We rent sports equipment to clubs, parks and hotels, where untrained customers handle it and nobody dries, cleans or unloads it with care.
We need a portable battery tennis ball launching machine for solo practice and group lessons.

1. Throw ITF type 2 balls, new or worn (65.4 to 68.6 mm, 56 to 59.4 g), at 20 to 120 km/h, flat or with topspin or backspin.
2. Elevation runs from 5 to 45 degrees and is changed from a phone during play. Direction across the court is set once per drill.
3. Hold 100 balls and release them singly, every 2 to 7 s as chosen. Customers must not have to reach in to free a jam.
4. Keep its aim on a hard court while it empties itself.
5. Fit a van rack bay 500 mm long, 360 mm wide and 820 mm high, and weigh at most 17 kg empty.
6. Customers will wheel it full over kerbs and lift it full by its handle, a 200 N pull. In use the handle must reach at least 950 mm above the ground.
7. Rated power is 120 W, from its own battery. One charge must last a two-hour booking at about 70 km/h, and staff must swap batteries without tools.
8. It works outdoors in dry weather, 0 to 40 °C, in full sun and amid felt dust.
9. One switch must cut every drive.
10. Our mechanic must reach the throwing parts within 30 minutes, with hand tools.
11. We will take 3,000 a year at a works cost of 260 euros or less.
12. The maker is a sheet-metal and plastics firm. It has no welding bay, and any mould must pay for itself within two years.

The designer's answer:

## What one ball asks for

At 120 km/h (33.3 m/s) a 58 g ball carries 0.5 × 0.058 × 33.3² = 32 J and recoils with 1.9 N s. If it gains its speed in about 3 ms, the mean force is 640 N. That force sizes the launch head. The full machine weighs 15.1 + 5.8 = 20.9 kg, which takes 205 N to lift, slightly more than the brief's 200 N.

## Throwing and aiming

| Choice | At the brief's limits | Result |
|---|---|---|
| Two stacked 110 mm wheels | 5,790 rpm for 120 km/h; a speed difference gives topspin or backspin | chosen |
| The same wheels side by side | 265 mm across, which fits, but gives sidespin | loses on need 1 |
| One wheel and a fixed shoe | ball leaves at half the rim speed: 11,600 rpm, one spin only | loses |
| Tilt the whole machine | 20.9 kg to move, and heaped balls spill at 45° | loses |
| Powered swivel under the head | one more bearing, gearmotor, driver and sensor | loses on cost |

So only the launch head tilts, and the user turns the machine by hand. Need 2 allows that, and the 260 euro aim decides it.

Both motors sit on one side of one upright plate, with the wheels on the other. From the ball's path to the motor's end cap is 160 mm, and the leads need 30 mm more to turn. A central path would need 190 mm on that side; a 360 mm wide machine has 176 mm inside its wall. The path and its window therefore lie 68 mm left of centre.

## Wheels, motors and plate

Each wheel sits directly on a 60 W motor wound for 9,000 rpm, with no belts to wear. With slip, 120 km/h takes about 7,500 rpm, at which the rim runs at 155 km/h. A 7,500 rpm motor would have nothing left there for spin; these can run at 9,000 and 6,000 rpm, and the controller keeps their mean to 7,500. At that speed each wheel, with about 0.0005 kg m², stores 150 J, so a shot that takes 32 J, and as much again in slip, slows the pair by about 10 %. What remains above 120 km/h depends on the tread's grip.

The gap is 45 mm, so balls are squeezed by 20 to 24 mm, with an estimated 300 N. With half the recoil force, a wheel loads its shaft with √(300² + 320²) = 440 N, 50 mm from the motor's face: 22 N m, or 130 MPa in the 12 mm shaft.

The squeeze acts 46 mm off the plate's middle, giving 13.8 N m. Beside the lower motor's bore 62 mm of the 8 mm plate is left: 6 × 13,800 / (62 × 8²) = 21 MPa nominal, taken as 30 at the holes. The recoil bends it too, by 640 × 46 = 29 N m at the pivot; if only the 30 mm across the shaft's collar took that, it would be 6 × 29,400 / (30 × 8²) = 92 MPa. 6061-T6 yields at about 240 MPa and endures swings of ±95, so it carries both.

## Getting the ball into the gap at 45°

The ramp slopes 55° to the shot, so it still falls 10° at full elevation. It then curls round the upper wheel at 63 mm, less than any legal ball's width. The wheel grips the ball there and rolls it into the gap under power. A bent steel bracket backs the ramp where this pinch pushes.

## Tilt

The head, estimated at 3.9 kg, has its weight up to about 62 mm behind the pivot: 3.9 × 9.81 × 0.062 = 2.4 N m. The worm gearmotor gives 2 N m, so it can't sit on the pivot. A 20.5 mm crank and a 55 mm lever raise that to about 5 N m. The dead centres lie at 3 and 47°, so a lost position count can overrun the range by only 2°. The worm holds the angle without a brake.

One 15 mm shaft runs through two 15 × 28 × 7 bearings, 74 mm between centres. The ball's path lies 60.5 mm outside the left one, which takes 640 × 134.5 / 74 = 1.16 kN, or about 1.3 kN with the tilt link's push, against a static capacity of about 2.2 kN. The bearings stand in a two-part yoke of bent 3 mm steel. With no welding, its halves are screwed together, and the shaft lines them up before the right one is tightened.

Recoil acts 38 mm above the pivot and jolts the link with 1.9 × 38 / 55 = 1.3 N s. Held rigidly, that would be 440 N and up to 9 N m at the crank, above the gearmotor's peak of about 5. The head's inertia softens it, by how much has to be tested. A rubber buffer in the link must keep the rest below that peak, at some cost in steadiness. The crank's single set screw and the gearmotor's 8 mm shaft are the weak spots there: the push acts about 20 mm out on that shaft, 440 × 20 / 50 = 176 MPa.

## One ball at a time

A disc with four 74 mm pockets turns under the pile. At 8.3 rpm it drops a ball every 1.8 s, at 1.9 rpm every 7.9 s. If all 57 N of balls rubbed on it with a friction of 0.5 at 70 mm, it would need 2 N m; the gearmotor is rated at 3 and peaks at 7. A steel separator over the drop hole holds back the second ball, and a spring on the disc stirs the pile. After a stall the controller can reverse the disc briefly.

## Standing, rolling and lifting

Four rubber feet carry the machine in play and hold the two 120 mm wheels at its rear 3 mm off the court; if it stood on those wheels, only the front feet would resist the recoil. Tipped back by 3°, it comes down on the wheels. Over a kerb each wheel takes about 100 N, 14 mm outside its support: 1.4 N m, or 14 MPa in the 10 mm axle, whose drawn steel yields at about 400, which leaves room for shock.

The bought telescopic handle stands in a socket, with one M5 screw up into each tube. A full lift puts 103 N on each head, about 2 MPa on the ABS.

## Pieces and processes

At 3,000 a year, moulds suit the large or hollow pieces. Sheet-steel pieces are laser cut and, where needed, bent, so they need no press tools.

| Pieces | Material | Process, and what it asks |
|---|---|---|
| Shell, hopper | ABS, 3.5 and 3 mm | injection moulded; draft, slides for openings |
| Chute, ramp, wheel guard, handle bracket and socket, battery cradle | ABS | injection moulded; draft |
| Feed disc, launch wheel cores, trolley hubs | PA6-GF30 | injection moulded; thin webs and ribs |
| Launch treads; tyres | natural rubber; EPDM | moulded onto the cores; a keying rib |
| Feet | EPDM | compression moulded |
| Base; yoke, yoke cheek, ramp bracket, link | S235, 2 mm; 3 mm | laser cut, all but the link bent |
| Baffle, rear panel, board bracket | DC01, 1.5 mm | laser cut, the last bent |
| Separator; stirrer | stainless 304 | cut and bent; coiled |
| Motor plate, tilt lever | 6061-T6, 8 mm | laser cut, bores drilled |
| Wheel hubs, bearing housings; crank | 6061-T6 | turned; milled |
| Pivot shaft, spacer, axle | 11SMnPb30 | turned from bar |
| Main board | FR4 | etched, reflowed |

Motors, bearings, sensors, handle, battery, switch, fuse, connectors and the hopper's net are bought. The warning is pad printed on the moulded shell. The model shows neither the net nor the warning.

## Power and leads

The 25.6 V, 6 Ah pack hangs outside between the handle's tubes, under a strap, with a screw-ring plug. A two-pole switch feeds the launch motors and the logic separately, so coasting wheels can't keep the feed alive. Switching off also lets a relay on the board drop for each launch motor, which joins it to a 1.5 Ω resistor and brakes it. With 0.4 Ω taken for the winding, and 0.0236 N m per ampere, the time constant is 0.0005 × 1.9 / 0.0236² = 1.7 s, so a wheel is down to a tenth of its speed after 2.3 × 1.7 = 3.9 s. The head's leads hang in slack loops behind the motors and pass a clip on the yoke. No two board plugs are alike. The board comes out with the rear panel.

## Assembly and repair

1. Nuts and feet go into the base, then yoke, tilt drive and head plate.
2. Lever, motors, hubs, wheels, crank and link follow, all in the open.
3. The shell, with its feeder fitted, is lowered over them.
4. Handle, rear panel, trolley wheels, battery and hopper finish it.

For repair the hopper unclips. With the battery out, undoing fifteen screws and the plugs on the board then frees the rear fittings and the shell.

## Check against the brief

| Need | Verdict |
|---|---|
| 1 Speed, spin | To be tested. At 120 km/h the motors leave 1,500 rpm either way for spin, or 17 m/s between the two rims |
| 2 Elevation | Range met: 5 to 45° lies within the drive's dead centres at 3 and 47°. The controller has Bluetooth for the phone; changing the angle during play is to be tested |
| 3 Balls, interval | Interval met: 1.8 to 7.9 s. Balls met: 96, heaped about 30 mm above the rim, and 4 in the pockets make 100; with a rim 60 mm lower it would be about 80. That is for 67 mm balls; those of 68.6 mm take 7 % more room, and if 100 don't stay in, the rim must rise. Single release and jam clearing to be tested |
| 4 Keeps its aim | Missed at 120 km/h: the recoil acts 68 mm off centre and so tends to turn the machine; it also jolts the tilt drive. On the front feet alone, under half of 15.1 kg and with a friction of 0.7, it would slide (1.9 / 15.1)² / (2 × 0.35 × 9.81) = 0.0023 m a shot. Four feet halve that to 0.0012 m, still 0.12 m in 100 balls. They need softer rubber, which gives instead of sliding: the peak force, 1.9 × √(stiffness / 15.1), stays below their grip of 0.7 × 15.1 × 9.81 = 104 N only if all four together are softer than 45 N/mm sideways, and softer still against the turn. The feet's rubber and shape and the link's buffer have to be worked out, and the drift over 100 balls then has to be tested |
| 5 Size, mass | Met: 441 × 322 × 799 mm in a bay of 500 × 360 × 820; 15.1 kg, of which motors, battery and handle are 5.0, against 17. The shield, buffer and net must keep within the 1.9 kg left |
| 6 Kerbs, lift, handle | Handle met: 1,089 mm, for at least 950. Kerbs and the socket under 205 N to be tested; with all 100 balls in, the heaped ones may roll out when it is tipped onto its wheels, so a net with an elastic hem, slit for the handle, comes with the machine and is pulled over the hopper's rim first. The kerb test must show that it holds |
| 7 Power, run time, swap | Motors met: 2 × 60 W. 154 Wh allows a mean draw of 77 W for two hours; to be tested. Swap met: strap and plug, no tools |
| 8 Sun, dust | To be tested; neither the pivot's bearings nor the launch motors' are specified with seals, and both need them. Shell, hopper, handle bracket and socket, and battery cradle all stand in the sun and need ABS stabilised against ultraviolet, or ASA |
| 9 One switch | Switch met: it cuts every drive and brakes the launch wheels, in a time to be tested; there is no separate stop button. Guarding missed: the wheels turn within a hand's reach through the window. The head needs a shield that leaves only the ball's way open; how it tilts with the head, clears the shell and leaves no way round its edges has to be worked out. A warning is printed on the shell beside the window, as a hand will still fit through the ball's way. That doesn't remove the hazard, and braking is too slow to: how to keep a hand off the rims there must also be solved before release |
| 10 Repair in 30 minutes | To be tested |
| 11 Cost | Not costed: parts, assembly and the moulds' share have to be priced before release. Hand aiming, direct drive and the brakeless worm serve it |
| 12 Maker | No welds: met. Mould payback not costed: each mould's price has to be set against its saving over 6,000 machines; bent steel keeps the number of tools down |

## Open wheels, sliding feet, a jolted tilt drive

The model that follows lacks the head's shield, a means to keep hands off the rims through the ball's way, the softer feet and the link's buffer. All four hold up its release: without the first two the launch wheels could hurt a customer, and without the other two need 4 fails.

design.py (build123d, millimetres) builds the pieces and their assembly, and ends with product, the parts list, where each made piece names the folder of its shop programs. Its other words: bodies: what moves as one, the first standing still; joins: how the copies of a body hold; joints: a tree, each at 0 in the pose drawn; holds_by: the pair that keeps a setting, or hand, or load; stops: copies that meet at the end of a range; loops: pins that close a linkage; cables: drawn only; order: each copy with the way it comes from, and how far; show: about six seconds of the product at work; prop: only held or worked on; in_place: wound, tied or threaded where it sits; carries: the load of its use; yearly: how many are made in a year; spec: the ratings, loads, sizes and flows of such a product; turn: leaves its place by turning; drives: what moves each axis; tools: tool points with their payload. Part 1 of 3:

FILE: design.py
"""Battery tennis ball machine: hopper, feed disc, tilting head with two launch wheels, trolley."""
import math
from functools import cache

from build123d import *


BALL_D = 67  # ITF type 2 ball
CLEAR = {3: 3.4, 4: 4.5, 5: 5.5, 6: 6.6}  # ISO 273 clearance holes
CLINCH = {4: (5.4, 7.9, 2), 5: (6.4, 8.7, 2), 6: (8.7, 11, 4)}  # self-clinching nuts: shank, body, height
FLOAT = {4: 6.5, 5: 8}  # holes in the shell's rear wall; they take up the moulding's scatter and its growth in the sun
THIN, SHEET, PLATE = 1.5, 2, 3  # sheet thicknesses; each bend's inner radius is one thickness
SLAB = 8  # aluminium plate
WALL = 3  # mouldings

# Shell. A row is: height, half width, front, radius of the front, front corner, rear, rear corner
SHELL_WALL = 3.5
SKIRT_Z, NECK_Z, WAIST_Z, COLLAR_Z = 27, 386, 410, 428
SKIRT_W, WAIST_W, SKIRT_FRONT = 144, 140, -182
SKIRT_REAR, WAIST_REAR = 183, 174
SKIRT_ROWS = ((SKIRT_Z, SKIRT_W, SKIRT_FRONT, 520, 28, SKIRT_REAR, 24), (WAIST_Z, WAIST_W, -170, 520, 28, WAIST_REAR, 53))
FACE_ROWS = ((40, -174, 470, 40), (127, -168, 450, 42), (213, -159, 440, 44), (300, -144, 400, 47), (NECK_Z, -123, 330, 55))  # recessed front
NECK_FRONT, FACE_TOE, FACE_BLEND_Y = -122, 1.5, -14
LEDGE_LINE = ((-195, 41), (-181, 58), (-169, 73), (-159, 96), (-148, 128), (-136, 161), (-120, 197), (-101, 233), (-77, 269), (-47, 306), (-14, 339), (10, 361))
COLLAR_ROWS = ((WAIST_Z, 135.5, -119, 326, 51, 170, 51), (COLLAR_Z, 135, -118.5, 325.5, 50.5, 169.5, 50.5))  # 1 mm inside the hopper all round
HEEL_AT, HEEL_R, HEEL_LEDGE = (79.2, 113.2), 62, (125, 385, 24)  # under the waist the rear corners step in by 2; y, z and rise of their ledge
LANE_X = -68  # middle plane of window, launch wheels and ramp
WINDOW_W, WINDOW_Z, WINDOW_R = 100, (77, 313), 33
SKIRT_SCREW_Z, SIDE_SCREW_Y, SKIRT_HOLE = 46, 26, 6.5
ARCH_R, ARCH_X = 64, 115
CATCH_W, CATCH_SLIT, CATCH_ROOT, CATCH_Z, CATCH_TIP = 20, 2, 372, 417, 174.4  # press tab whose square hook reaches 2.8 into the hopper's wall
CATCH_ROOM = (161.5, 166.8)  # the slit in the deck that the tab is pressed into
TONGUE_W, TONGUE_H, TONGUE_Z, TONGUE_TIP = 40, 3, 410.6, -115.5  # the hopper hooks into the collar's front
GATE_Y = -114

# Hopper, in rows as the shell
RIM_Z = 720
RIM_LINE = ((-200, RIM_Z), (40, 715), (245, 719))
HOPPER_ROWS = ((WAIST_Z, 139.5, -160, 560, 50, 174, 55), (473, 147, -170, 560, 50, 179, 62), (536, 153, -178, 560, 50, 183, 70),
               (599, 157, -184, 560, 46, 186, 77), (662, 160, -187, 560, 37, 188, 82),
               (722, 161, -188, 560, 32, 189, 85))
PANEL_ROWS = ((-123, 330, 55), (-151, 350, 58), (-169, 385, 58), (-177, 440, 53), (-180, 510, 44))  # recessed front
PANEL_TOE, PANEL_BLEND_Y = 2, -50
BROW_LINE = ((-205, 636), (-182, 627), (-162, 616), (-148, 596), (-128, 562), (-100, 522), (-70, 489), (-48, 468), (-25, 449))
SLOTS, SLOT_H, SLOT_R = ((548, 86), (502, 115), (456, 140)), 17, 7  # height and length of each
BAY_ROWS = ((432, 102, 196), (461, 103, 219), (722, 108.2, 237.2))  # bay round the handle: height, half width, rear

# Feeder
FEED_Y, FLOOR_Z = 46, 358
WELL_R, WELL_H, DECK_SLOPE = 110, 58, 11.5
DISC_R, DISC_H, DISC_WALL, RIB_H, CROWN_H = 108, 57, 2.5, 9, 19
POCKETS, POCKET_D, POCKET_PCD = 4, 74, 125
POCKET_FOOT, RELIEF_R, RELIEF_SLOPE = 3, 72, 20  # the pockets' lower edges rise outward, where the chute leads the ball out under them
DROP_W, EXIT_D, EXIT_Y, CHUTE_H = 76, 78, 109, 56
CHUTE_LIP, CHUTE_RAKE = 30, 14  # its mouth is cut back at the front, so that the ball passes under it along the ramp
CHUTE_EARS, DECK_CLIP = ((75, 55), (75, -55)), (-55, -50)
SEPARATOR_BOSSES, BOSS_H = ((143, 13), (143, -13)), 75
SEPARATOR_W, SEPARATOR_R, SEPARATOR_SLOPE = 48, (42, 132, 149), 4  # tip, bend and heel; it clears a ball in its pocket by 3
DRIVE_PIN, DRIVE_PIN_Z = (3, 20), 4.3
STIRRER_R, STIRRER_D, STIRRER_WIRE, STIRRER_L = 27, 12, 1.6, 56
PEG_H, PEG_GRIP = 12, 0.15  # the coils open by this much a side as the stirrer is twisted on

# Launch head; u runs back along the shot and w up from the tilt axis
TILT, TILT_RANGE = 10, (5, 45)
PIVOT_Y, PIVOT_Z = -86, 148  # at 45 degrees the lower wheel stays 20 inside the face and the ball 10 under the window's top
WHEEL_D, WHEEL_W, WHEEL_GAP = 110, 50, 45
GAP_U, GAP_W = 42, 38
CORE_D, CORE_WEB, CORE_RIBS, RIM_KEY = 98, 3.5, 6, 2
HUB_FLANGE, HUB_D, HUB_L, HUB_SPIGOT, HUB_PCD, HUB_SET_Z = (42, 7), 22, 22, (16, 4), 31, 15
HUB_PLAY, HUB_WASHER = 0.02, (15, 2)  # spigot in the core's reamed bore; DIN 7349 washer under the end screw
MOTOR_D, MOTOR_L, MOTOR_PILOT, MOTOR_PCD, MOTOR_JOURNAL = 60, 100, 25, 42, 12
MOTOR_SHAFT, GEAR_SHAFT = (10, 4.5), (8, 3)  # diameter, and the flat's distance from the axis
# The ramp's curl is a hood round the upper wheel, 4 closer than a ball is wide: the ball meets that wheel on the straight slope,
# which still falls 10 degrees at full tilt, and is rolled into the gap under power
RAMP_GAP, RAMP_SLOPE, RAMP_LIP, RAMP_L, RAMP_W, RAMP_H = 63, 55, 24, 114, 74, 42
RAMP_HOLES, RAMP_RIB_X = tuple((x, y) for x in (-28, 28) for y in (6, 22)), 12
SHELF_Y, SHELF_L, SHELF_LEG, SHELF_SCREWS = (-34, 30), 83, 24, ((-22, 13), (18, 13))  # the ramp's bracket
GUARD_R, GUARD_L, GUARD_ARC, GUARD_SCREWS = 61, 70, (-100, -12), ((45, -30), (45, -75))
PLATE_X, PLATE_NOSE, PLATE_WINDOW = LANE_X + 42, 24, (78, 40, 40)

# Yoke and tilt drive
BEARING, BEARING_SEAT = (15, 28, 7), 27.99  # 6902, pressed into an M7 seat
HOUSING_FLANGE, HOUSING_D, HOUSING_L, HOUSING_BORE, HOUSING_PCD = (49, 4), 32, 9, 24, 41
SHAFT_PLAY, SHAFT_COLLAR, SHAFT_NECK, SHAFT_STUB, SHAFT_TAP = 0.01, (30, 5), (18, 2), 7.5, 16
DOWEL, DOWEL_R, PIVOT_WASHER = (4, 10), 11.5, (21, 4)  # DIN 7349 washer
SPACER_NOSE, SPACER_D, SPACER_L, WAVE_GAP = (18, 0.5), 25, 3.3, 0.7
YOKE_W, YOKE_Y, YOKE_THROAT, YOKE_WEB_Z, YOKE_TAB, YOKE_FOOT = 67, (-134, 150), -5, (58, 116), 23, 20
YOKE_SCREW_Y, TAB_SCREWS, YOKE_WINDOW = (-122, 10, 138), ((7, 69), (7, 105)), (62, 80, 56)
CLIP_SCREW, CLIP_LOOP = (84, 126), (16, 7.5)
BAFFLE_SCREWS, BAFFLE_FRONT, BAFFLE_REAR, BAFFLE_Z = ((40, 130), (92, 118)), 63, 165, (108, 245)
LEVER_R, LEVER_ANGLE, CRANK_R, LINK_L, CRANK_AT = 55, 65, 20.5, 134, (39, 78)  # dead centres lie at 3 and 47 degrees, so the head needs no stops
LEVER_BOSS, LEVER_PIN_SIZE, MARK_R = 28, (4, 26), 42
CRANK_W, CRANK_T, LINK_W, LINK_SEAT = 20, 10, 16, 8
GEARBOX, GEARBOX_NOSE, GEARBOX_PILOT, FEED_SHAFT_L, TILT_SHAFT_L = (58, 40, 30), 19, 12, 16, 18  # 5840 worm gearmotor
GEARBOX_HOLES = tuple((x, y) for x in (-9, 31) for y in (-14, 14))
CAN_D, CAN_L, CAN_OFFSET = 31, 67, 4.5
SENSOR, SENSOR_PITCH, SENSOR_EYE = (28, 10, 10), 20, 6

# Base and trolley
BASE_Z, BASE_FRONT, BASE_FOLD, SPINE_W = SKIRT_Z - SHEET, (128, -148), (-104, 172), 120
WEB_Z, REAR_WEB, SPINE_WINDOWS = 46, (113, 66), ((151, 30), (213, 46))
STRAP_W, STRAP_Z, STRAP_L = 20, 53, 13  # springy straps for the skirt screws
FLOOR_SCREW = (-101, -91)
FOOT_AT, FOOT_D, FOOT_SEAT, FOOT_SLEEVE = ((119, -131), (96, 112)), (34, 42), 15, 8  # front and rear pair
AXLE_Y, AXLE_D, AXLE_L, EAR_X = 189, 10, 298, 121
TYRE_D, TYRE_W, TYRE_GROOVES = 120, 24, 24
RIM_D, RIM_T, CAP_D, CAP_Z, WEB_FACE, SPOKES = 85, 3.5, 50, 22, 18, 5
CLIP_GROOVE = (8, 1.1)  # DIN 6799
TUBE_X, TUBE_Y, TUBE, TUBE_TOP = 65, 197, (20, 14), 744
GRIP, GRIP_BAR, HANDLE_TRAVEL = (152, 20, 54), 22, 290
BRACKET_Z, BRACKET_H, BRACKET_W, BRACKET_BACK = 368, 32, 196, 15
SOCKET_Z, SOCKET_H, TRAY_SCREW_X, TRAY_SCREW_Z = 72, 28, 32, 17

# Battery, rear panel and board
BATTERY, BATTERY_Y = (96, 58, 146), 217
CRADLE_Z, CRADLE_H, CRADLE_LIP, CRADLE_RIB, CRADLE_SCREW_X, CRADLE_SCREW_Z = 103, 88, 80, 49, 20, (22, 74)
BELT_W, BELT_T = 25, 1.5  # the pack's strap
PANEL_Z, PANEL, HATCH, PANEL_SCREW = 304, (106, 124), (76, 112), (46, 52)  # the panel passes between the handle's tubes
CONTROLS_X, SWITCH_Z, FUSE_Z, INLET_Z = 22, 288, 318, 344
SWITCH_HOLE, FUSE_HOLE, INLET_HOLE = (22.2, 30.2), 12.5, 21.2
BOARD, BOARD_AT, BOARD_BRACKET_X, STANDOFF_H = (128, 72, 1.6), (-72, 289), -12, 8
BOARD_HOLES = tuple((x, y) for x in (-30, 56) for y in (-31, 31))
BOARD_BRACKET_SCREWS = tuple((-27, BOARD_AT[1] + z) for z in (-20, 20))
PLUGS = {"launch": (45, -28), "logic": (56, -20), "upper": (24, -28), "lower": (-8, -28), "tilt": (-46, -29.5), "home": (-50, -20), "feed": (-46, 30), "ball": (-17, 30)}

BALLS = ((-108, 70, 455), (74, -34, 456), (108, 23, 456), (30, -83, 457), (-44, -46, 457), (-108, -29, 457), (-25, 147, 457), (90, 86, 458), (80, 151, 460),
         (-65, 20, 463), (29, 110, 463), (-93, -93, 465), (-29, -110, 468), (97, -94, 470), (13, -23, 479), (-82, 151, 489), (62, 15, 502), (48, -121, 508),
         (-113, 22, 508), (112, 123, 510), (114, 57, 512), (40, 151, 513), (-114, 99, 514), (-60, 61, 515), (-55, -70, 518), (75, -55, 518), (-38, -6, 518),
         (56, 87, 519), (-115, -43, 522), (-25, 151, 523), (11, -68, 526), (-108, -108, 527), (-14, -129, 529), (108, -110, 533), (116, -6, 534), (-7, 90, 541),
         (12, 27, 544), (-89, 147, 555), (74, 40, 562), (84, 152, 562), (118, 91, 568), (54, -22, 571), (59, -132, 572), (-65, -131, 572), (-105, 30, 573),
         (-12, -26, 575), (15, 151, 575), (-41, 47, 577), (119, -54, 578), (-119, 94, 580), (-63, -66, 584), (54, 98, 585), (-119, -33, 587), (25, -78, 590),
         (-120, -99, 591), (-3, -138, 594), (118, -117, 598), (120, 9, 598), (-46, 151, 604), (-9, 96, 606), (-64, -6, 610), (116, 127, 623), (-108, 138, 628),
         (66, -23, 636), (120, 62, 636), (-108, 63, 637), (30, 151, 639), (115, -68, 642), (-105, -137, 643), (-24, 44, 643), (-122, -1, 644), (-6, -91, 647),
         (-40, -147, 648), (64, 96, 650), (-57, 103, 651), (26, -149, 652), (-123, -74, 653), (41, 35, 655), (89, -128, 657), (-31, -31, 661), (124, -4, 662),
         (53, -75, 674), (-64, -94, 677), (94, 156, 678), (-71, 18, 681), (-5, 121, 687),
         (-120, 106, 688), (93, 48, 697), (23, -15, 698), (-66, 151, 698), (-94, -40, 702), (123, -96, 706), (11, -115, 707), (-47, 74, 712), (22, 63, 713), (89, -33, 713))

WHEEL_W_AT = tuple(GAP_W + side * (WHEEL_D + WHEEL_GAP) / 2 for side in (1, -1))
RAMP_R = WHEEL_D / 2 + RAMP_GAP
MOTOR_X = PLATE_X + SLAB
MOTOR_STEP = MOTOR_X - LANE_X - CORE_WEB / 2 - HUB_L  # from the motor's face to its shaft's shoulder
MOTOR_SHAFT_L = MOTOR_STEP + HUB_L + HUB_SPIGOT[1] - 1
CHEEK_X = MOTOR_X + SHAFT_COLLAR[1] + SHAFT_NECK[1] + HOUSING_FLANGE[1]
RIGHT_X = CHEEK_X + PLATE + YOKE_W
LEVER_X = RIGHT_X + PLATE + HOUSING_FLANGE[1] + SPACER_L + WAVE_GAP
LINK_X = LEVER_X + SLAB
SHAFT_L = LINK_X - MOTOR_X
BASE_TOP = BASE_Z + SHEET
AXLE_Z = TYRE_D / 2 + 3  # in play the four feet hold the tyres off the court
TYRE_X = EAR_X + 2
CLIP_AT = TYRE_X + CAP_Z + 0.5
EXIT_R = math.hypot(LANE_X, EXIT_Y - FEED_Y)
SIDE_LEAN, FRONT_LEAN, REAR_LEAN = (math.degrees(math.atan(abs(SKIRT_ROWS[1][k] - SKIRT_ROWS[0][k]) / (WAIST_Z - SKIRT_Z))) for k in (1, 2, 5))
X, Y, Z = Vector(1, 0, 0), Vector(0, 1, 0), Vector(0, 0, 1)
UP = (Align.CENTER, Align.CENTER, Align.MIN)
DOWN = (Align.CENTER, Align.CENTER, Align.MAX)
FLIP = Rot(180, 0, 0)


def polar(r, angle):
    return r * math.cos(math.radians(angle)), r * math.sin(math.radians(angle))


def tan(angle):
    return math.tan(math.radians(angle))


def across(x, y, z, side=1, turn=0):
    """A place whose z points to the right (1) or to the left (-1), and whose x points back."""
    return Location(Plane((x, y, z), x_dir=Y, z_dir=X * side)) * Rot(0, 0, turn)


def ring(diameter, count, start=45):
    return [Pos(*polar(diameter / 2, start + k * 360 / count)) for k in range(count)]


def on_rear(x, z, out=0):
    """A place on the shell's rear wall, z outward."""
    return REAR * Pos(x, out, z) * Rot(-90, 0, 0)


def rear_y(z):
    return SKIRT_REAR - (z - SKIRT_Z) * tan(REAR_LEAN)


HEAD = Pos(0, PIVOT_Y, PIVOT_Z) * Rot(-TILT, 0, 0)
RAMP = Pos(LANE_X, GAP_U, WHEEL_W_AT[0]) * Rot(RAMP_SLOPE, 0, 0) * Pos(0, 0, -RAMP_R)
FEED = Pos(0, FEED_Y, FLOOR_Z) * Rot(0, 0, math.degrees(math.atan2(EXIT_Y - FEED_Y, LANE_X)))
CHUTE_MOUTH = Plane(FEED.inverse() * Pos(LANE_X, EXIT_Y - EXIT_D / 2, FLOOR_Z - SHELL_WALL - CHUTE_LIP) * Rot(-CHUTE_RAKE, 0, 0))
REAR = Pos(0, SKIRT_REAR, SKIRT_Z) * Rot(REAR_LEAN, 0, 0) * Pos(0, 0, -SKIRT_Z)
BOARD_PLACE = across(BOARD_BRACKET_X + STANDOFF_H, *BOARD_AT)
FEED_MOTOR = Pos(0, 0, -SHELL_WALL) * Rot(0, 0, 180)
BALL_SENSOR = Pos(0, -POCKET_PCD / 2, -SHELL_WALL)
TILT_MOTOR = across(RIGHT_X, *CRANK_AT)
HOME_SENSOR = across(RIGHT_X, PIVOT_Y, PIVOT_Z) * Pos(*polar(MARK_R, LEVER_ANGLE - TILT_RANGE[1]))
SHAFT = across(MOTOR_X, 0, 0, turn=LEVER_ANGLE)
LEVER = across(LEVER_X, 0, 0, turn=LEVER_ANGLE)
HOUSINGS = [across(CHEEK_X - HOUSING_FLANGE[1], PIVOT_Y, PIVOT_Z), across(RIGHT_X + PLATE + HOUSING_FLANGE[1], PIVOT_Y, PIVOT_Z, -1)]
HOUSING_HOLES = ring(HOUSING_PCD, 3, 60)
SHELF_HOLES = [RAMP * across(MOTOR_X - LANE_X, *at) for at in SHELF_SCREWS]
GUARD = across(PLATE_X, GAP_U, WHEEL_W_AT[0], -1)
GUARD_HOLES = [Pos(*polar(*at)) for at in GUARD_SCREWS]
SENSOR_HOLES = [Pos(side * SENSOR_PITCH / 2, 0) for side in (1, -1)]
SKIRT_SCREWS = [Pos(0, SKIRT_FRONT, SKIRT_Z) * Rot(90 - FRONT_LEAN, 0, 0) * Pos(0, SKIRT_SCREW_Z - SKIRT_Z),
                *(Pos(side * SKIRT_W, SIDE_SCREW_Y, SKIRT_Z) * Rot(0, side * (90 - SIDE_LEAN), 0) * Pos(side * (SKIRT_Z - SKIRT_SCREW_Z), 0) for side in (1, -1))]
SKIRT_GAPS = (0.1, 0, 0)  # the flat front strap touches the bowed wall with its edges
TRAY_SCREWS = [(side * x, z) for x, z in ((TRAY_SCREW_X, SOCKET_Z + TRAY_SCREW_Z), (TRAY_SCREW_X, BRACKET_Z + TRAY_SCREW_Z), *((CRADLE_SCREW_X, CRADLE_Z + z) for z in CRADLE_SCREW_Z)) for side in (1, -1)]
PANEL_SCREWS = [(a * PANEL_SCREW[0], PANEL_Z + b * PANEL_SCREW[1]) for a in (1, -1) for b in (1, -1)]
YOKE_SCREWS = [(x + 2 * PLATE + YOKE_FOOT / 2 + 1, y) for x in (CHEEK_X, RIGHT_X) for y in YOKE_SCREW_Y]
FEET = [(side * x, y) for x, y in FOOT_AT for side in (1, -1)]


def linkage():
    """Crank pin and lever pin in the side view, as the head stands."""
    lever, shaft = Vector(PIVOT_Y, PIVOT_Z) + Vector(polar(LEVER_R, LEVER_ANGLE - TILT)), Vector(CRANK_AT)
    span = lever - shaft
    swing = math.degrees(math.acos((CRANK_R ** 2 + span.length ** 2 - LINK_L ** 2) / (2 * CRANK_R * span.length)))
    return shaft + span.normalized().rotate(Axis.Z, -swing) * CRANK_R, lever


def heading(a, b):
    return math.degrees(math.atan2(b.Y - a.Y, b.X - a.X))


CRANK_PIN, LEVER_PIN = linkage()
CRANK_TURN = heading(Vector(CRANK_AT), CRANK_PIN)


# Features that several pieces share

def outline(z, w, front, nose, corner, rear, heel, inset=0, toe=0, blend=0):
    """A level section: bowed front, straight sides that toe in ahead of y = blend, flat rear, round corners."""
    w, front, nose, corner, rear, heel = w - inset, front + inset, nose - inset, corner - inset, rear - inset, heel - inset
    out, along = X.rotate(Axis.Z, -toe), Y.rotate(Axis.Z, -toe)
    middle, side = Vector(0, front + nose, z), Vector(w, blend, z)
    start = side - out * corner
    reach = (start - middle).dot(along)
    fore = start - along * (reach + math.sqrt((nose - corner) ** 2 - (start - middle).length ** 2 + reach ** 2))
    aft = side - out * heel
    aft += along * ((rear - heel - aft.Y) / along.Y)
    lead = (fore - middle).normalized()
    right = [fore + lead * corner, fore + (lead + out).normalized() * corner, fore + out * corner,
             aft + out * heel, aft + (out + Y).normalized() * heel, aft + Y * heel]
    left = [Vector(-p.X, p.Y, z) for p in reversed(right)]
    arc, line = Edge.make_three_point_arc, Edge.make_line
    return Wire([arc(left[5], (0, front, z), right[0]), arc(*right[:3]), line(*right[2:4]), arc(*right[3:]),
                 line(right[5], left[0]), arc(*left[:3]), line(*left[2:4]), arc(*left[3:])])


def between(rows, z):
    (z0, *low), (z1, *high) = rows
    return (z, *(a + (b - a) * (z - z0) / (z1 - z0) for a, b in zip(low, high)))


def crease(line, far_z, inset):
    """All that lies ahead of a crease, right across the machine; inset moves the crease into the wall."""
    points = [Vector(0, y, z) for y, z in line]
    ways = [(points[min(k + 1, len(points) - 1)] - points[max(k - 1, 0)]).normalized() for k in range(len(points))]
    points = [p + way.rotate(Axis.X, -90 if far_z > line[0][1] else 90) * inset for p, way in zip(points, ways)]
    rim = Wire.make_polygon([points[-1], (0, points[-1].Y, far_z), (0, points[0].Y, far_z), points[0]], close=False)
    return Solid.extrude(Pos(-200, 0, 0) * Face(Wire([Edge.make_spline(points), *rim.edges()])), X * 400)


def shape(*corners):
    """A face through corners (x, y) or (x, y, radius)."""
    with BuildSketch(mode=Mode.PRIVATE) as sketch:
        Polygon(*(c[:2] for c in corners), align=None)
        for *at, radius in (c for c in corners if len(c) == 3 and c[2]):
            fillet(sketch.vertices().sort_by_distance((*at, 0))[0], radius)
    face = sketch.sketch_local.face()
    return face if face.normal_at().Z > 0 else -face


def turned(*corners):
    """A solid of revolution about z through corners (r, z) or (r, z, radius)."""
    return Solid.revolve(Plane.XZ * shape(*corners), 360, Axis.Z)


def prism(face, x0, x1):
    """A side view, drawn in y and z, from x0 to x1."""
    return Solid.extrude(Plane.YZ.offset(x0) * face, X * (x1 - x0))


def drafted(width, height, radius, depth, draft):
    """A rounded block that stands on z = 0 and widens by draft as it rises."""
    grow = depth * tan(draft)
    with BuildPart(mode=Mode.PRIVATE) as block:
        with BuildSketch():
            RectangleRounded(width, height, radius)
        with BuildSketch(Plane.XY.offset(depth)):
            RectangleRounded(width + 2 * grow, height + 2 * grow, radius + grow)
        loft(ruled=True)
    return block.part.solid()


def bores(diameter, places, depth, above=0):
    """Round holes that run depth along -z of each place."""
    return [place * Pos(0, 0, -depth) * Solid.make_cylinder(diameter / 2, depth + above) for place in places]


def countersunk(size, places, depth):
    """Holes for ISO 10642 screws."""
    head, hole = 1.12 * size, CLEAR[size] / 2
    return [place * turned((0, 0), (head, 0), (hole, hole - head), (hole, -depth), (0, -depth)) for place in places]


def flange(start, end, way, turn, t, length=0, angle=90, corner=4):
    """A bend on the sheet's edge from start to end, and the flange behind it. The sheet runs along way and folds toward turn."""
    start, end = Vector(start), Vector(end)
    axis = Axis(start + turn * t, way.cross(turn))
    edge = Face(Wire.make_polygon([start, end, end - turn * t, start - turn * t]))
    solids = [Solid.revolve(edge, angle, axis)]
    if length:
        flat = Plane(start, x_dir=way, z_dir=turn)
        width = flat.to_local_coords(end).Y
        solids.append(Solid.extrude(flat * shape((0, 0), (length, 0, corner), (length, width, corner), (0, width)), -turn * t).rotate(axis, angle))
    return solids


# Shell and hopper

def catch_hook():
    """Square under the hopper's window, with a lead-in of 30 degrees on top."""
    inner, top = CATCH_ROOM[1] + 0.4, CATCH_Z + 10
    section = shape((inner, CATCH_Z - 0.1), (CATCH_TIP, CATCH_Z), (CATCH_TIP, CATCH_Z + 1), (CATCH_TIP - 9 * tan(30), top), (inner + 0.3, top))
    return prism(section, -(CATCH_W + CATCH_SLIT) / 2, (CATCH_W + CATCH_SLIT) / 2)


def catch_room():
    near, far = CATCH_ROOM
    return Pos(0, (near + far) / 2, WAIST_Z) * drafted(CATCH_W + CATCH_SLIT, far - near, 0.5, 20, 1)


def heel_steps(inset):
    (y, z, rise), top = HEEL_LEDGE, WAIST_Z + 5
    with BuildPart(mode=Mode.PRIVATE) as step:
        with Locations((*HEEL_AT, top)):
            Box(80, 80, 50, align=(Align.MIN, Align.MIN, Align.MAX))
            Cone(HEEL_R - inset + 0.9, HEEL_R - inset - 0.1, 50, align=DOWN, rotation=(0, 0, 180), mode=Mode.SUBTRACT)
        split(bisect_by=Plane((0, y, z), z_dir=Z.rotate(Axis.X, rise)).offset(-inset), keep=Keep.TOP)
    return [step.part, step.part.mirror(Plane.YZ)]


@cache
def shell_body(inset=0):
    """The shell's outside, or with inset the room in it."""
    with BuildPart(mode=Mode.PRIVATE) as body:
        add(Solid.make_loft([outline(*between(SKIRT_ROWS, z - inset), inset) for z in (SKIRT_Z, WAIST_Z)], ruled=True))
        rows = [*FACE_ROWS, (WAIST_Z + 10, NECK_FRONT, *FACE_ROWS[-1][2:])]
        face = [outline(z, between(SKIRT_ROWS, z)[1], *front, 100, 20, inset, FACE_TOE, FACE_BLEND_Y) for z, *front in rows]
        add(crease(LEDGE_LINE, WAIST_Z + 5, inset) - Solid.make_loft(face[:-1]) - Solid.make_loft(face[-2:], ruled=True), mode=Mode.SUBTRACT)
        add(heel_steps(inset), mode=Mode.SUBTRACT)
        add(Solid.make_loft([outline(*between(COLLAR_ROWS, z - inset), inset) for z in (WAIST_Z - 1, COLLAR_Z)], ruled=True))
        # the deck falls toward the feed well
        well, lip, deck = WELL_R + inset, WELL_H - inset * 0.75, 64
        add(Pos(0, FEED_Y, FLOOR_Z) * turned((0, -inset), (well, -inset, 1 + inset), (well + WELL_H * tan(1), lip, 6 - inset), (well + deck, lip + deck * tan(DECK_SLOPE)), (well + deck, 70), (0, 70)), mode=Mode.SUBTRACT)
        bosses = [FEED * Pos(*at, BOSS_H) for at in SEPARATOR_BOSSES]
        if inset:
            add([place * turned((0, -17), (4.1, -17), (4.3, -8), (0, -8)) for place in bosses], mode=Mode.SUBTRACT)
        else:
            add([place * turned((0, -12), (4.3, -12), (4.1, 0), (0, 0)) for place in bosses])
            add([place * FLIP * drafted(18, 2.2, 0.5, 13, 1) for place in bosses])
            add(Pos(0, GATE_Y, COLLAR_Z) * turned((0, -3), (2.4, -3), (2.3, 0), (0, 0)))
            add(catch_hook())
    return body.part


def deck_holes():
    """Drop hole, motor seat, screw holes and the sensor's eye in the well's floor, and the separator's pilot holes."""
    near, far = POCKET_PCD / 2 - DROP_W / 2, DISC_R
    holes = [Pos((near + far) / 2, 0, -SHELL_WALL) * drafted(far - near, DROP_W, DROP_W / 2 - 1, SHELL_WALL + 1, 2),
             *countersunk(4, [Rot(0, 0, 180) * Pos(*at) for at in GEARBOX_HOLES] + [Pos(*at) for at in (*CHUTE_EARS, DECK_CLIP)], SHELL_WALL),
             *countersunk(3, [Pos(0, 0, SHELL_WALL) * BALL_SENSOR * at for at in SENSOR_HOLES], SHELL_WALL),
             *bores(SENSOR_EYE, [BALL_SENSOR], 0, SHELL_WALL), *bores(GEARBOX_PILOT + 0.2, [Pos()], SHELL_WALL),
             *bores(3.3, [Pos(*at, BOSS_H) for at in SEPARATOR_BOSSES], 12.5)]
    return [FEED * hole for hole in holes]


def wheel_arches():
    with BuildSketch(mode=Mode.PRIVATE) as arch:
        with Locations((AXLE_Y, AXLE_Z)):
            Circle(ARCH_R)
        y, z = polar(ARCH_R, 3)
        foot = y + (AXLE_Z + z) * tan(3)
        Polygon((AXLE_Y - foot, 0), (AXLE_Y + foot, 0), (AXLE_Y + y, AXLE_Z + z), (AXLE_Y - y, AXLE_Z + z), align=None)
    lean = Plane((ARCH_X, 0, SKIRT_Z), z_dir=X.rotate(Axis.Y, 1))
    right = prism(arch.sketch_local.face(), ARCH_X - 5, SKIRT_W + 10).split(lean, Keep.TOP)
    return [right, right.mirror(Plane.YZ)]


def shell_openings():
    """Openings in the shell's walls, by the side that they face."""
    facing = lambda x, y, z, way: Location(Plane((x, y, z), x_dir=Z.cross(way), z_dir=way))
    low, high = WINDOW_Z
    hatch = on_rear(0, PANEL_Z).position
    return {
        "-Y": [facing(LANE_X, -100, (low + high) / 2, -Y) * drafted(WINDOW_W - 1, high - low - 1, WINDOW_R, 100, 0.7),
               facing(0, TONGUE_TIP + 1, TONGUE_Z + TONGUE_H / 2 + 0.3, -Y) * drafted(TONGUE_W + 3, TONGUE_H + 1, 0.5, 70, 1),
               *bores(SKIRT_HOLE, [facing(*SKIRT_SCREWS[0].position, -Y)], 6, 20)],
        "+X": bores(SKIRT_HOLE, [facing(*SKIRT_SCREWS[1].position, X)], 6, 20),
        "-X": bores(SKIRT_HOLE, [facing(*SKIRT_SCREWS[2].position, -X)], 6, 20),
        "+Y": [facing(*(hatch - Y * 6), Y) * drafted(*HATCH, 4, 30, 1),
               *(facing(side * (CATCH_W + CATCH_SLIT) / 2, CATCH_ROOM[1] - 2, (CATCH_ROOT + COLLAR_Z) / 2, Y) * drafted(CATCH_SLIT, COLLAR_Z - CATCH_ROOT, 0.9, 30, 0.7) for side in (1, -1)),
               *bores(FLOAT[5], [facing(*on_rear(*at).position, Y) for at in TRAY_SCREWS], 6, 25),
               *bores(FLOAT[4], [facing(*on_rear(*at).position, Y) for at in PANEL_SCREWS], 6, 25)]}


def make_shell():
    with BuildPart() as shell:
        add(shell_body())
        add(shell_body(SHELL_WALL), mode=Mode.SUBTRACT)
        add([cut for side in shell_openings().values() for cut in side], mode=Mode.SUBTRACT)
        add(wheel_arches(), mode=Mode.SUBTRACT)
        add([*deck_holes(), catch_room()], mode=Mode.SUBTRACT)
    return shell.part


def bay_outline(z, w, rear, inset):
    """The bay's hollow flanks run out into the tub's rear corners."""
    root = 140
    with BuildSketch(mode=Mode.PRIVATE) as bay:
        with BuildLine():
            side = ThreePointArc((w + 22 - inset, root), (w + 7 - inset, root + (rear - root) * 0.45), (w - inset, rear - inset))
            mirror(about=Plane.YZ)
            for end in (side @ 0, side @ 1):
                Line(end, (-end.X, end.Y))
        make_face()
        fillet(bay.vertices().group_by(Axis.Y)[-1], 7 - inset)
    return Pos(0, 0, z) * bay.sketch_local.face().outer_wire()


@cache
def hopper_body(inset=0):
    """The hopper's outside, or with inset the room in it."""
    with BuildPart(mode=Mode.PRIVATE) as body:
        add(Solid.make_loft([outline(*row, inset) for row in HOPPER_ROWS]))
        panel = [outline(z, w, *front, 100, 20, inset, PANEL_TOE, PANEL_BLEND_Y) for (z, w, *_), front in zip(HOPPER_ROWS, PANEL_ROWS)]
        add(crease(BROW_LINE, WAIST_Z - 5, inset) - Solid.make_loft(panel), mode=Mode.SUBTRACT)
        add(Solid.make_loft([bay_outline(min(z + inset, BAY_ROWS[-1][0]), w, rear, inset) for z, w, rear in BAY_ROWS], ruled=True))
    return body.part


def above_rim():
    with BuildSketch(mode=Mode.PRIVATE) as sky:
        with BuildLine():
            ThreePointArc(*RIM_LINE)
            Polyline(RIM_LINE[0], (RIM_LINE[0][0], RIM_Z + 60), (RIM_LINE[2][0], RIM_Z + 60), RIM_LINE[2])
        make_face()
    return prism(sky.sketch_local.face(), -220, 220)


def hopper_openings():
    """Sight slots, the window for the shell's catch, and the way for the handle, by the side that they face."""
    return {
        "-Y": [Pos(0, -115, z) * Rot(90, 0, 0) * drafted(length - 1, SLOT_H - 1, SLOT_R - 0.5, 80, 0.7) for z, length in SLOTS],
        "+Y": [Pos(0, CATCH_TIP - 5, CATCH_Z + 3.2) * Rot(-90, 0, 0) * drafted(CATCH_W + 4, 7, 0.5, 30, 1)],
        "-Z": [Pos(0, TUBE_Y + 2, BAY_ROWS[0][0] + 31) * FLIP * drafted(GRIP[0] + 5, GRIP[1] + 8, 3, 35, 1)]}


def hopper_tongue():
    wall, top = PANEL_ROWS[0][0] + WALL, TONGUE_Z + TONGUE_H
    return prism(shape((wall - 1.5, TONGUE_Z), (TONGUE_TIP - 1, TONGUE_Z), (TONGUE_TIP, TONGUE_Z + 1), (TONGUE_TIP, top), (wall - 2.5, top)), -TONGUE_W / 2, TONGUE_W / 2)


def bay_lip():
    """Tips balls off the bay's floor, back onto the deck"""
    y, z = TUBE_Y - GRIP[1] / 2 - 2.7, BAY_ROWS[0][0] + WALL
    return prism(shape((y - 2.3, z - 0.5), (y, z - 0.5), (y - 0.1, z + 6), (y - 0.9, z + 6)), -TUBE_X, TUBE_X)


def make_hopper():
    with BuildPart() as hopper:
        add(hopper_body())
        add(hopper_body(WALL), mode=Mode.SUBTRACT)
        add(above_rim(), mode=Mode.SUBTRACT)
        add([hopper_tongue(), bay_lip()])
        add([cut for side in hopper_openings().values() for cut in side], mode=Mode.SUBTRACT)
    return hopper.part


# Feeder; z = 0 is the well's floor, and x points to the drop hole

def d_shaft(size, z0, z1, play=0):
    """A motor shaft's flatted end; the flat faces -x."""
    diameter, flat = size
    with BuildPart(mode=Mode.PRIVATE) as shaft:
        with BuildSketch(Plane.XY.offset(z0)):
            Circle(diameter / 2 + play)
            with Locations((-flat - play, 0)):
                Rectangle(diameter, diameter, align=(Align.MAX, Align.CENTER), mode=Mode.SUBTRACT)
        extrude(amount=z1 - z0)
    return shaft.part


def pocket_relief():
    return turned((RELIEF_R, 0), (DISC_R, 0), (DISC_R, POCKET_FOOT + (DISC_R - RELIEF_R) * tan(RELIEF_SLOPE)), (RELIEF_R, POCKET_FOOT))


def make_feed_disc():
    under, r, seat, crown = DISC_H - WALL, POCKET_D / 2, FEED_SHAFT_L - SHELL_WALL, DISC_H + CROWN_H
    foot, slot = 1.9, DRIVE_PIN[0] + 0.2
    with BuildPart() as disc:
        add(turned((0, foot), (7, foot), (9, under), (DISC_R, under), (DISC_R, DISC_H, 1), (9.6, DISC_H), (9.2, crown, 1), (0, crown)))
        with Locations(*ring(POCKET_PCD, POCKETS, 0)):
            add(turned((0, POCKET_FOOT), (r + DISC_WALL, POCKET_FOOT), (r + DISC_WALL + 0.9, under - 4), (r + DISC_WALL + 2.9, under), (0, under)))
        add(pocket_relief(), mode=Mode.SUBTRACT)
        # the shaft's cross pin drives these two webs
        add([Pos(side * (slot + 2.4) / 2, 0, foot) * drafted(2.4, DRIVE_PIN[1] + 2, 0.5, under - foot, 0.6) for side in (1, -1)])
        add(Pos(0, 0, foot) * drafted(slot + 0.02, DRIVE_PIN[1] - 2, 0.5, DRIVE_PIN_Z + 2 - foot, -0.6), mode=Mode.SUBTRACT)
        # stirring ribs between the pockets; they pass under the separator
        with BuildPart(mode=Mode.PRIVATE) as rib:
            with BuildSketch(Plane.XY.offset(DISC_H)):
                with Locations(((DISC_R + 3) / 2, 0)):
                    Rectangle(DISC_R - 11, 2.6)
            extrude(amount=RIB_H, taper=1)
            split(bisect_by=Plane((DISC_R, 0, DISC_H + 4), z_dir=Z.rotate(Axis.Y, 10)), keep=Keep.BOTTOM)
        with PolarLocations(0, POCKETS, 45):
            add(rib.part)
        with Locations(Pos(*polar(STIRRER_R, 45))):
            peg = STIRRER_D / 2 - STIRRER_WIRE
            add(turned((0, under), (peg + 0.6, under), (peg + 0.4, crown), (peg + PEG_GRIP, crown), (peg + PEG_GRIP, crown + PEG_H, 0.8), (0, crown + PEG_H)))
            add(turned((0, under), (2.5, under), (2.1, crown + PEG_H - 2), (0, crown + PEG_H - 2)), mode=Mode.SUBTRACT)
        with Locations(*ring(POCKET_PCD, POCKETS, 0)):
            add(turned((0, 0), (r, 0), (r + 0.9, under - 1), (r + 4.4, DISC_H), (0, DISC_H)), mode=Mode.SUBTRACT)
        add(d_shaft(GEAR_SHAFT, 0, seat, 0.1), mode=Mode.SUBTRACT)
        add(turned((0, 0), (CLEAR[4] / 2, 0), (CLEAR[4] / 2, seat + WALL), (5, seat + WALL), (6.8, crown), (0, crown)), mode=Mode.SUBTRACT)
    return disc.part


def make_stirrer():
    with BuildPart() as spring:
        Cylinder(STIRRER_D / 2, STIRRER_L, align=UP)
        Cylinder(STIRRER_D / 2 - STIRRER_WIRE, STIRRER_L, align=UP, mode=Mode.SUBTRACT)
    return spring.part


def make_separator():
    """Reaches over the drop hole, so that only the ball in the pocket falls. Its edge lies 16 under the middle of a ball that rides on the disc,
    and lifts it; its top falls inward from the hopper's wall, so that no ball stays on it or behind it."""
    half, (tip, bend, heel) = SEPARATOR_W / 2, SEPARATOR_R
    with BuildPart() as separator:
        with BuildSketch(Plane.XY.offset(BOSS_H)):
            add(shape((bend, -half), (heel, -half, 11), (heel, half, 11), (bend, half)))
            with Locations(*SEPARATOR_BOSSES):
                Circle(CLEAR[4] / 2, mode=Mode.SUBTRACT)
        extrude(amount=SHEET)
        add(flange((bend, -half, BOSS_H), (bend, half, BOSS_H), -X, -Z, SHEET, angle=SEPARATOR_SLOPE))
        with BuildSketch(Plane(Pos(bend, 0, BOSS_H - SHEET) * Rot(0, -SEPARATOR_SLOPE, 0) * Pos(-bend, 0, SHEET))):
            add(shape((bend, -half), (bend, half), (tip + 35, half, 40), (tip, 7, 8), (tip, -7, 8), (tip + 35, -half, 40)))
        extrude(amount=SHEET)
    return separator.part


def funnel(grow):
    """The chute's bore, grown by a wall; z = 0 is its top."""
    near, far = POCKET_PCD / 2 - DROP_W / 2 - 1.5, EXIT_R + EXIT_D / 2
    with BuildPart(mode=Mode.PRIVATE) as bore:
        for z, x0, x1, width in ((0, near, far + 2, EXIT_D + 3), (-CHUTE_H, far - EXIT_D - 1, far, EXIT_D)):
            x0, x1 = x0 - 1.15 * grow, x1 + grow
            with BuildSketch(Plane.XY.offset(z)):
                with Locations(((x0 + x1) / 2, 0)):
                    SlotOverall(x1 - x0, width + 2 * grow)
        loft(ruled=True)
    return bore.part


def make_chute():
    with BuildPart() as chute:
        add(funnel(DISC_WALL))
        with BuildSketch():
            (x, y), _ = CHUTE_EARS
            with Locations((x, 0)):
                RectangleRounded(28, 2 * y + 18, 8)
            with Locations(*CHUTE_EARS):
                Circle(CLEAR[4] / 2, mode=Mode.SUBTRACT)
        extrude(amount=-WALL)
        add(funnel(0), mode=Mode.SUBTRACT)
        split(bisect_by=CHUTE_MOUTH, keep=Keep.TOP)
    return chute.part


# Launch head

def motor_plate_holes():
    """The plate's drilled holes by their size; each runs in from its right face."""
    seats = [across(MOTOR_X, GAP_U, w) for w in WHEEL_W_AT]
    return {BEARING[0]: [SHAFT], CLEAR[5]: [seat * at for seat in seats for at in ring(MOTOR_PCD, 4)], 5: SHELF_HOLES,
            4: [*(GUARD * at * Pos(0, 0, -SLAB) * FLIP for at in GUARD_HOLES), SHAFT * Pos(DOWEL_R, 0)]}


def make_motor_plate():
    """Carries both motors and the ramp's bracket. A ball's squeeze of 300 N, 46 off its middle, stresses it to 30 MPa."""
    (upper, lower), edge, (u, w, window) = WHEEL_W_AT, MOTOR_D / 2 + 5, PLATE_WINDOW
    shelf = [(RAMP * Pos(0, y, z)).position for y, z in ((SHELF_Y[0], 0.5), (SHELF_Y[1], 0.5))]
    with BuildPart() as plate:
        add(prism(shape((-PLATE_NOSE, -12, 22), (GAP_U - edge, lower - edge, 30), (GAP_U + edge, lower - edge, 30), (GAP_U + edge, -6, 30), *((p.Y, p.Z, 5) for p in shelf),
                        (GAP_U + edge + 8, upper + edge + 12, 30), (GAP_U - 2, upper + edge + 22, 14), (GAP_U - edge, upper + 18, 30), (-PLATE_NOSE, 12, 22)), PLATE_X, MOTOR_X))
        add(bores(MOTOR_PILOT + 0.2, [across(MOTOR_X, GAP_U, at) for at in WHEEL_W_AT], SLAB) + bores(window, [across(MOTOR_X, u, w)], SLAB), mode=Mode.SUBTRACT)
        for size, places in motor_plate_holes().items():
            add(bores(size, places, SLAB), mode=Mode.SUBTRACT)
    return plate.part


def make_ramp_bracket():
    """A shelf under the ramp where the ball is pinched; its leg lies on the motor plate's right face."""
    (front, rear), leg = SHELF_Y, MOTOR_X - LANE_X
    root = leg - PLATE
    with BuildPart() as bracket:
        with BuildSketch(Plane.XY.offset(-WALL)):
            add(shape((root, front), (root, rear), (root - SHELF_L, rear, 6), (root - SHELF_L, -4, 10), (-RAMP_RIB_X - 6, front, 6)))
            with Locations(*RAMP_HOLES):
                Circle(CLEAR[4] / 2, mode=Mode.SUBTRACT)
        extrude(amount=-PLATE)
        add(flange((root, front, -WALL), (root, rear, -WALL), X, Z, PLATE, SHELF_LEG))
        add(bores(CLEAR[5], [across(leg + PLATE, *at) for at in SHELF_SCREWS], PLATE), mode=Mode.SUBTRACT)
    return bracket.part


def ramp_body(grow):
    """The ramp's trough, grown by a wall: a straight slope that curls round the upper wheel into the gap. z = 0 is its floor."""
    r, sweep, half, top = RAMP_R + grow, RAMP_SLOPE - RAMP_LIP + 5, RAMP_W / 2 + grow, RAMP_H + 10
    with BuildPart(mode=Mode.PRIVATE) as trough:
        with BuildSketch(Plane.YZ):
            with BuildLine():
                curl = CenterArc((0, RAMP_R), r, 270, -sweep)
                Polyline(curl @ 1, ((curl @ 1).X, top), (RAMP_L + 10, top), (RAMP_L + 10, -grow), curl @ 0)
            make_face()
        extrude(amount=half + 5, both=True)
        for side in (1, -1):
            split(bisect_by=Plane((side * half, 0, 0), z_dir=(X * side).rotate(Axis.Y, side * 1.5)), keep=Keep.BOTTOM)
        fillet([e for e in trough.edges() if abs(e.center().X) > half - 1 and (e @ 0.5).Z < top / 2 and e.length > top], 2 + grow)
    return trough.part


def ramp_sides():
    """The ramp in side view; its tail is cut back to pass under the chute."""
    lip = -polar(RAMP_R, 90 - RAMP_SLOPE + RAMP_LIP)[0]
    return (lip, -10), (RAMP_L + 0.5, -10), (RAMP_L, RAMP_H / 3), (RAMP_L - 45, RAMP_H), (lip + 1, RAMP_H)


def make_ramp():
    with BuildPart() as ramp:
        add(ramp_body(WALL))
        # two ribs stand the curl on the bracket
        with BuildPart(mode=Mode.PRIVATE) as ribs:
            add([Pos(x, SHELF_Y[0] - 4, -WALL) * drafted(2, -2 * SHELF_Y[0] - 6, 0.5, 20, 1) for x in (RAMP_RIB_X, -RAMP_RIB_X)])
            split(bisect_by=Plane((0, SHELF_Y[0] - 4, -WALL), z_dir=Z.rotate(Axis.X, -40)), keep=Keep.TOP)
        add(ribs.part)
        add(ramp_body(0), mode=Mode.SUBTRACT)
        add(prism(shape(*ramp_sides()), -RAMP_W, RAMP_W), mode=Mode.INTERSECT)
        add(bores(CLEAR[4], [Pos(*at) for at in RAMP_HOLES], WALL), mode=Mode.SUBTRACT)
    return ramp.part


def make_wheel_guard():
    """Keeps a falling or bouncing ball off the back of the upper wheel; z = 0 lies on the motor plate."""
    draft, root = GUARD_L * tan(0.6), GUARD_R - 3.4
    with BuildPart() as guard:
        add(turned((36, 0), (GUARD_R, 0), (GUARD_R - draft, GUARD_L), (root + draft, GUARD_L), (root, WALL, 1), (36, WALL)))
        for angle, side in zip(GUARD_ARC, (1, -1)):
            split(bisect_by=Plane((0, 0, 0), z_dir=(Y * side - Z * tan(1)).rotate(Axis.Z, angle)), keep=Keep.TOP)
        add(bores(CLEAR[4], GUARD_HOLES, 0, WALL), mode=Mode.SUBTRACT)
    return guard.part


def keyed_rim(r, mid, half, draft):
    """The face between a wheel's core and its rubber: drafted both ways, with a rib that keys the rubber on."""
    return [(r - draft, mid - half), (r, mid - 1.5), (r + RIM_KEY, mid - 1.4), (r + RIM_KEY, mid + 1.4), (r, mid + 1.5), (r - draft, mid + half)]


def make_wheel_core():
    """With its tread on, each wheel is balanced on this bore to ISO 21940 G6.3 by drilling the rim; those dimples are left out"""
    r, half, web, draft = CORE_D / 2, WHEEL_W / 2, CORE_WEB / 2, WHEEL_W / 2 * tan(1)
    with BuildPart() as core:
        add(turned((HUB_SPIGOT[0] / 2, 0), (r + RIM_KEY, 0), *keyed_rim(r, 0, half, draft)[3:], (r - WALL + draft, half), (r - WALL, web, 1), (HUB_SPIGOT[0] / 2, web)))
        with BuildSketch(Plane.XY.offset(web)):
            with PolarLocations(r - 13, CORE_RIBS):
                Rectangle(22, 2)
        extrude(amount=9, taper=1)
        mirror(about=Plane.XY)
        with Locations(*ring(HUB_PCD, 4)):
            Hole(CLEAR[4] / 2)
    return core.part


def make_wheel_tread():
    r, half, draft = CORE_D / 2, WHEEL_W / 2, WHEEL_W / 2 * tan(1)
    with BuildPart() as tread:
        add(turned(*keyed_rim(r, 0, half, draft), (WHEEL_D / 2, half, 3), (WHEEL_D / 2, -half, 3)))
    return tread.part

def make_wheel_hub():
    """z = 0 is the face that the wheel is screwed to. The shaft's end screw clamps it on the shoulder, and the set screw drives it."""
    (flange_d, flange_t), (spigot_d, spigot_l), bore = HUB_FLANGE, HUB_SPIGOT, MOTOR_SHAFT[0] / 2
    spigot = (spigot_d - HUB_PLAY) / 2
    with BuildPart() as hub:
        add(turned((bore, -spigot_l), (spigot - 0.5, -spigot_l), (spigot, 0.5 - spigot_l), (spigot, 0), (flange_d / 2 - 0.5, 0), (flange_d / 2, 0.5), (flange_d / 2, flange_t - 0.5), (flange_d / 2 - 0.5, flange_t),
                   (HUB_D / 2, flange_t, 1), (HUB_D / 2, HUB_L - 0.5), (HUB_D / 2 - 0.5, HUB_L), (bore + 0.3, HUB_L), (bore, HUB_L - 0.3)))
        with Locations(*ring(HUB_PCD, 4)):
            Hole(2)
        add(bores(5, [across(-HUB_D / 2, 0, HUB_SET_Z, -1)], HUB_D / 2), mode=Mode.SUBTRACT)
    return hub.part


# Yoke and tilt drive

def cheek(x):
    """A side of the yoke. Its neck reaches forward between the two motors to the pivot; its foot runs from the base's front web to its rear one."""
    (toe, heel), root, nose = YOKE_Y, BASE_TOP + 2 * PLATE, HOUSING_FLANGE[0] / 2 + 0.5
    rail, chin, brow = YOKE_WEB_Z[0] - 4, PIVOT_Z - 8, PIVOT_Z + nose + 3
    with BuildPart(mode=Mode.PRIVATE) as side:
        add(prism(shape((toe, root), (heel, root), (heel, rail, 8), (CLIP_SCREW[0] + 13, CLIP_SCREW[1] + 9, 10), (-15, brow, 40), (PIVOT_Y - nose, brow, nose - 1), (PIVOT_Y - nose, PIVOT_Z - nose, nose - 1),
                        (PIVOT_Y + 10, PIVOT_Z - nose, 20), (PIVOT_Y + 27, chin, 30), (YOKE_THROAT, chin, 22), (YOKE_THROAT, rail, 3), (toe, rail - 8, 6)), x, x + PLATE))
        add(flange((x + PLATE, toe, root), (x + PLATE, heel, root), -Z, X, PLATE, YOKE_FOOT))
        add(bores(CLEAR[5], [Pos(*at, root) for at in YOKE_SCREWS], 2 * PLATE), mode=Mode.SUBTRACT)
        seat = across(x + PLATE, PIVOT_Y, PIVOT_Z)
        add(bores(HOUSING_D + 0.2, [seat], PLATE) + bores(4, [seat * at for at in HOUSING_HOLES], PLATE), mode=Mode.SUBTRACT)
    return side.part


def make_yoke():
    inner, (low, high), web, (y, z, window) = CHEEK_X + PLATE, YOKE_WEB_Z, YOKE_THROAT - PLATE, YOKE_WINDOW
    with BuildPart() as yoke:
        add(cheek(CHEEK_X))
        add(flange((inner, YOKE_THROAT, low), (inner, YOKE_THROAT, high), -Y, X, PLATE))
        add(prism(shape((web - PLATE, low), (web, low), (web, high), (web - PLATE, high)), inner + PLATE, RIGHT_X - 2 * PLATE))
        add(flange((RIGHT_X - 2 * PLATE, web, low), (RIGHT_X - 2 * PLATE, web, high), X, Y, PLATE, YOKE_TAB))
        add(bores(CLEAR[5], [across(RIGHT_X, *at) for at in TAB_SCREWS], PLATE), mode=Mode.SUBTRACT)
        add(bores(CLEAR[4], [across(inner, *at) for at in BAFFLE_SCREWS], PLATE) + bores(window, [across(inner, y, z)], PLATE), mode=Mode.SUBTRACT)
    return yoke.part


def make_baffle():
    """Stands beside the ball's fall, opposite the shell's wall: between the two, a ball can only land in the ramp."""
    (front, ear), (low, top) = BAFFLE_SCREWS[0], BAFFLE_Z
    with BuildPart() as baffle:
        with BuildSketch(Plane.YZ.offset(CHEEK_X)):
            add(shape((front - 10, low, 6), (BAFFLE_REAR - 40, low, 10), (BAFFLE_REAR, low + 24, 10), (BAFFLE_REAR, top, 6), (BAFFLE_FRONT, top, 6),
                      (BAFFLE_FRONT, ear + 42, 20), (front - 10, ear + 10, 10)))
            with Locations(*BAFFLE_SCREWS):
                Circle(CLEAR[4] / 2, mode=Mode.SUBTRACT)
        extrude(amount=-THIN)
    return baffle.part


def make_yoke_cheek():
    outside = Pos(PLATE, 0, 0)
    with BuildPart() as side:
        add(cheek(RIGHT_X))
        add(bores(CLEAR[5], [outside * across(RIGHT_X, *at) for at in (*TAB_SCREWS, CLIP_SCREW)], PLATE), mode=Mode.SUBTRACT)
        add(bores(GEARBOX_PILOT + 0.2, [outside * TILT_MOTOR], PLATE) + bores(CLEAR[4], [outside * TILT_MOTOR * Pos(*at) for at in GEARBOX_HOLES], PLATE), mode=Mode.SUBTRACT)
        add(bores(SENSOR_EYE, [outside * HOME_SENSOR], PLATE) + bores(CLEAR[3], [outside * HOME_SENSOR * at for at in SENSOR_HOLES], PLATE), mode=Mode.SUBTRACT)
    return side.part


def make_bearing_housing():
    """Flanged seat for a 6902 bearing; z = 0 is the seat's mouth."""
    (flange_d, flange_t), seat, width, pilot = HOUSING_FLANGE, BEARING_SEAT / 2, BEARING[2], HOUSING_D / 2
    with BuildPart() as housing:
        add(turned((seat + 0.5, 0), (flange_d / 2 - 0.5, 0), (flange_d / 2, 0.5), (flange_d / 2, flange_t - 0.5), (flange_d / 2 - 0.5, flange_t), (pilot, flange_t),
                   (pilot, HOUSING_L - 0.5), (pilot - 0.5, HOUSING_L), (HOUSING_BORE / 2, HOUSING_L), (HOUSING_BORE / 2, width), (seat, width), (seat, 0.5)))
        with Locations(*HOUSING_HOLES):
            Hole(CLEAR[4] / 2)
    return housing.part


def make_pivot_shaft():
    """Runs through both bearings, so that they take the recoil as a pair; z = 0 is the collar's face, which the motor plate is clamped on."""
    r, (collar_d, collar_l), (neck_d, neck_l) = (BEARING[0] - SHAFT_PLAY) / 2, SHAFT_COLLAR, SHAFT_NECK
    collar, seat = collar_d / 2, collar_l + neck_l
    with BuildPart() as shaft:
        add(turned((0, -SHAFT_STUB), (r - 0.5, -SHAFT_STUB), (r, 0.5 - SHAFT_STUB), (r, 0), (collar, 0), (collar, collar_l), (neck_d / 2, collar_l), (neck_d / 2, seat),
                   (r, seat), (r, SHAFT_L - 1), (r - 1, SHAFT_L), (0, SHAFT_L)))
        end = Pos(0, 0, -SHAFT_STUB) * FLIP
        add(bores(8, [end], SHAFT_TAP) + bores(6.8, [end], SHAFT_TAP + 3) + bores(DOWEL[0], [Pos(DOWEL_R, 0, collar_l)], collar_l), mode=Mode.SUBTRACT)
        add(bores(LEVER_PIN_SIZE[0], [Pos(0, 0, SHAFT_L - SLAB / 2) * Rot(90, 0, 0)], 2 * r, 2 * r), mode=Mode.SUBTRACT)
    return shaft.part


def make_pivot_spacer():
    """Its nose leads the wave washer's push into the right bearing's inner ring; its rim stands just clear of the bearing and keeps felt dust off it."""
    (nose_d, nose_l), bore = SPACER_NOSE, BEARING[0] / 2 + 0.25
    with BuildPart() as spacer:
        add(turned((bore, 0), (nose_d / 2, 0), (nose_d / 2, nose_l), (SPACER_D / 2, nose_l), (SPACER_D / 2, SPACER_L), (bore, SPACER_L)))
    return spacer.part


def make_tilt_lever():
    with BuildPart() as lever:
        with BuildSketch():
            Circle(LEVER_BOSS / 2)
            with Locations((LEVER_R / 2, 0)):
                SlotCenterToCenter(LEVER_R, LINK_W + 2)
            fillet([v for v in vertices() if 0 < v.X < LEVER_BOSS / 2], 8)
            Circle(BEARING[0] / 2, mode=Mode.SUBTRACT)
            with Locations((LEVER_R, 0)):
                Circle(2.5, mode=Mode.SUBTRACT)
        extrude(amount=SLAB)
        add(bores(LEVER_PIN_SIZE[0], [Pos(0, 0, SLAB / 2) * Rot(90, 0, 0)], LEVER_BOSS, LEVER_BOSS), mode=Mode.SUBTRACT)
    return lever.part


def make_crank():
    with BuildPart() as crank:
        with BuildSketch():
            with Locations((CRANK_R / 2, 0)):
                SlotCenterToCenter(CRANK_R, CRANK_W)
            Circle(GEAR_SHAFT[0] / 2, mode=Mode.SUBTRACT)
            with Locations((CRANK_R, 0)):
                Circle(2.5, mode=Mode.SUBTRACT)
        extrude(amount=-CRANK_T)
        add(bores(4, [across(-CRANK_W / 2, 0, -CRANK_T / 2, -1)], CRANK_W / 2), mode=Mode.SUBTRACT)
    return crank.part


def make_link():
    with BuildPart() as link:
        with BuildSketch():
            with Locations((LINK_L / 2, 0)):
                SlotCenterToCenter(LINK_L, LINK_W)
            with Locations((0, 0), (LINK_L, 0)):
                Circle(LINK_SEAT / 2, mode=Mode.SUBTRACT)
        extrude(amount=PLATE)
    return link.part


# Base and trolley

def skirt_strap(middle, out, web, wall, lean):
    """From a web's top out to the shell, and down along its wall. Its shoulder leads the shell in, and it gives where the moulding is narrow or wide."""
    half, knee = Z.cross(out) * (STRAP_W / 2), wall - 2 * SHEET
    foot, top = Vector(middle) + out * web + Z * STRAP_Z, Vector(middle) + out * knee + Z * (STRAP_Z + SHEET)
    return [*flange(foot - half, foot + half, Z, out, SHEET, knee - web - SHEET, corner=0), *flange(top - half, top + half, out, -Z, SHEET, STRAP_L, 90 - lean)]
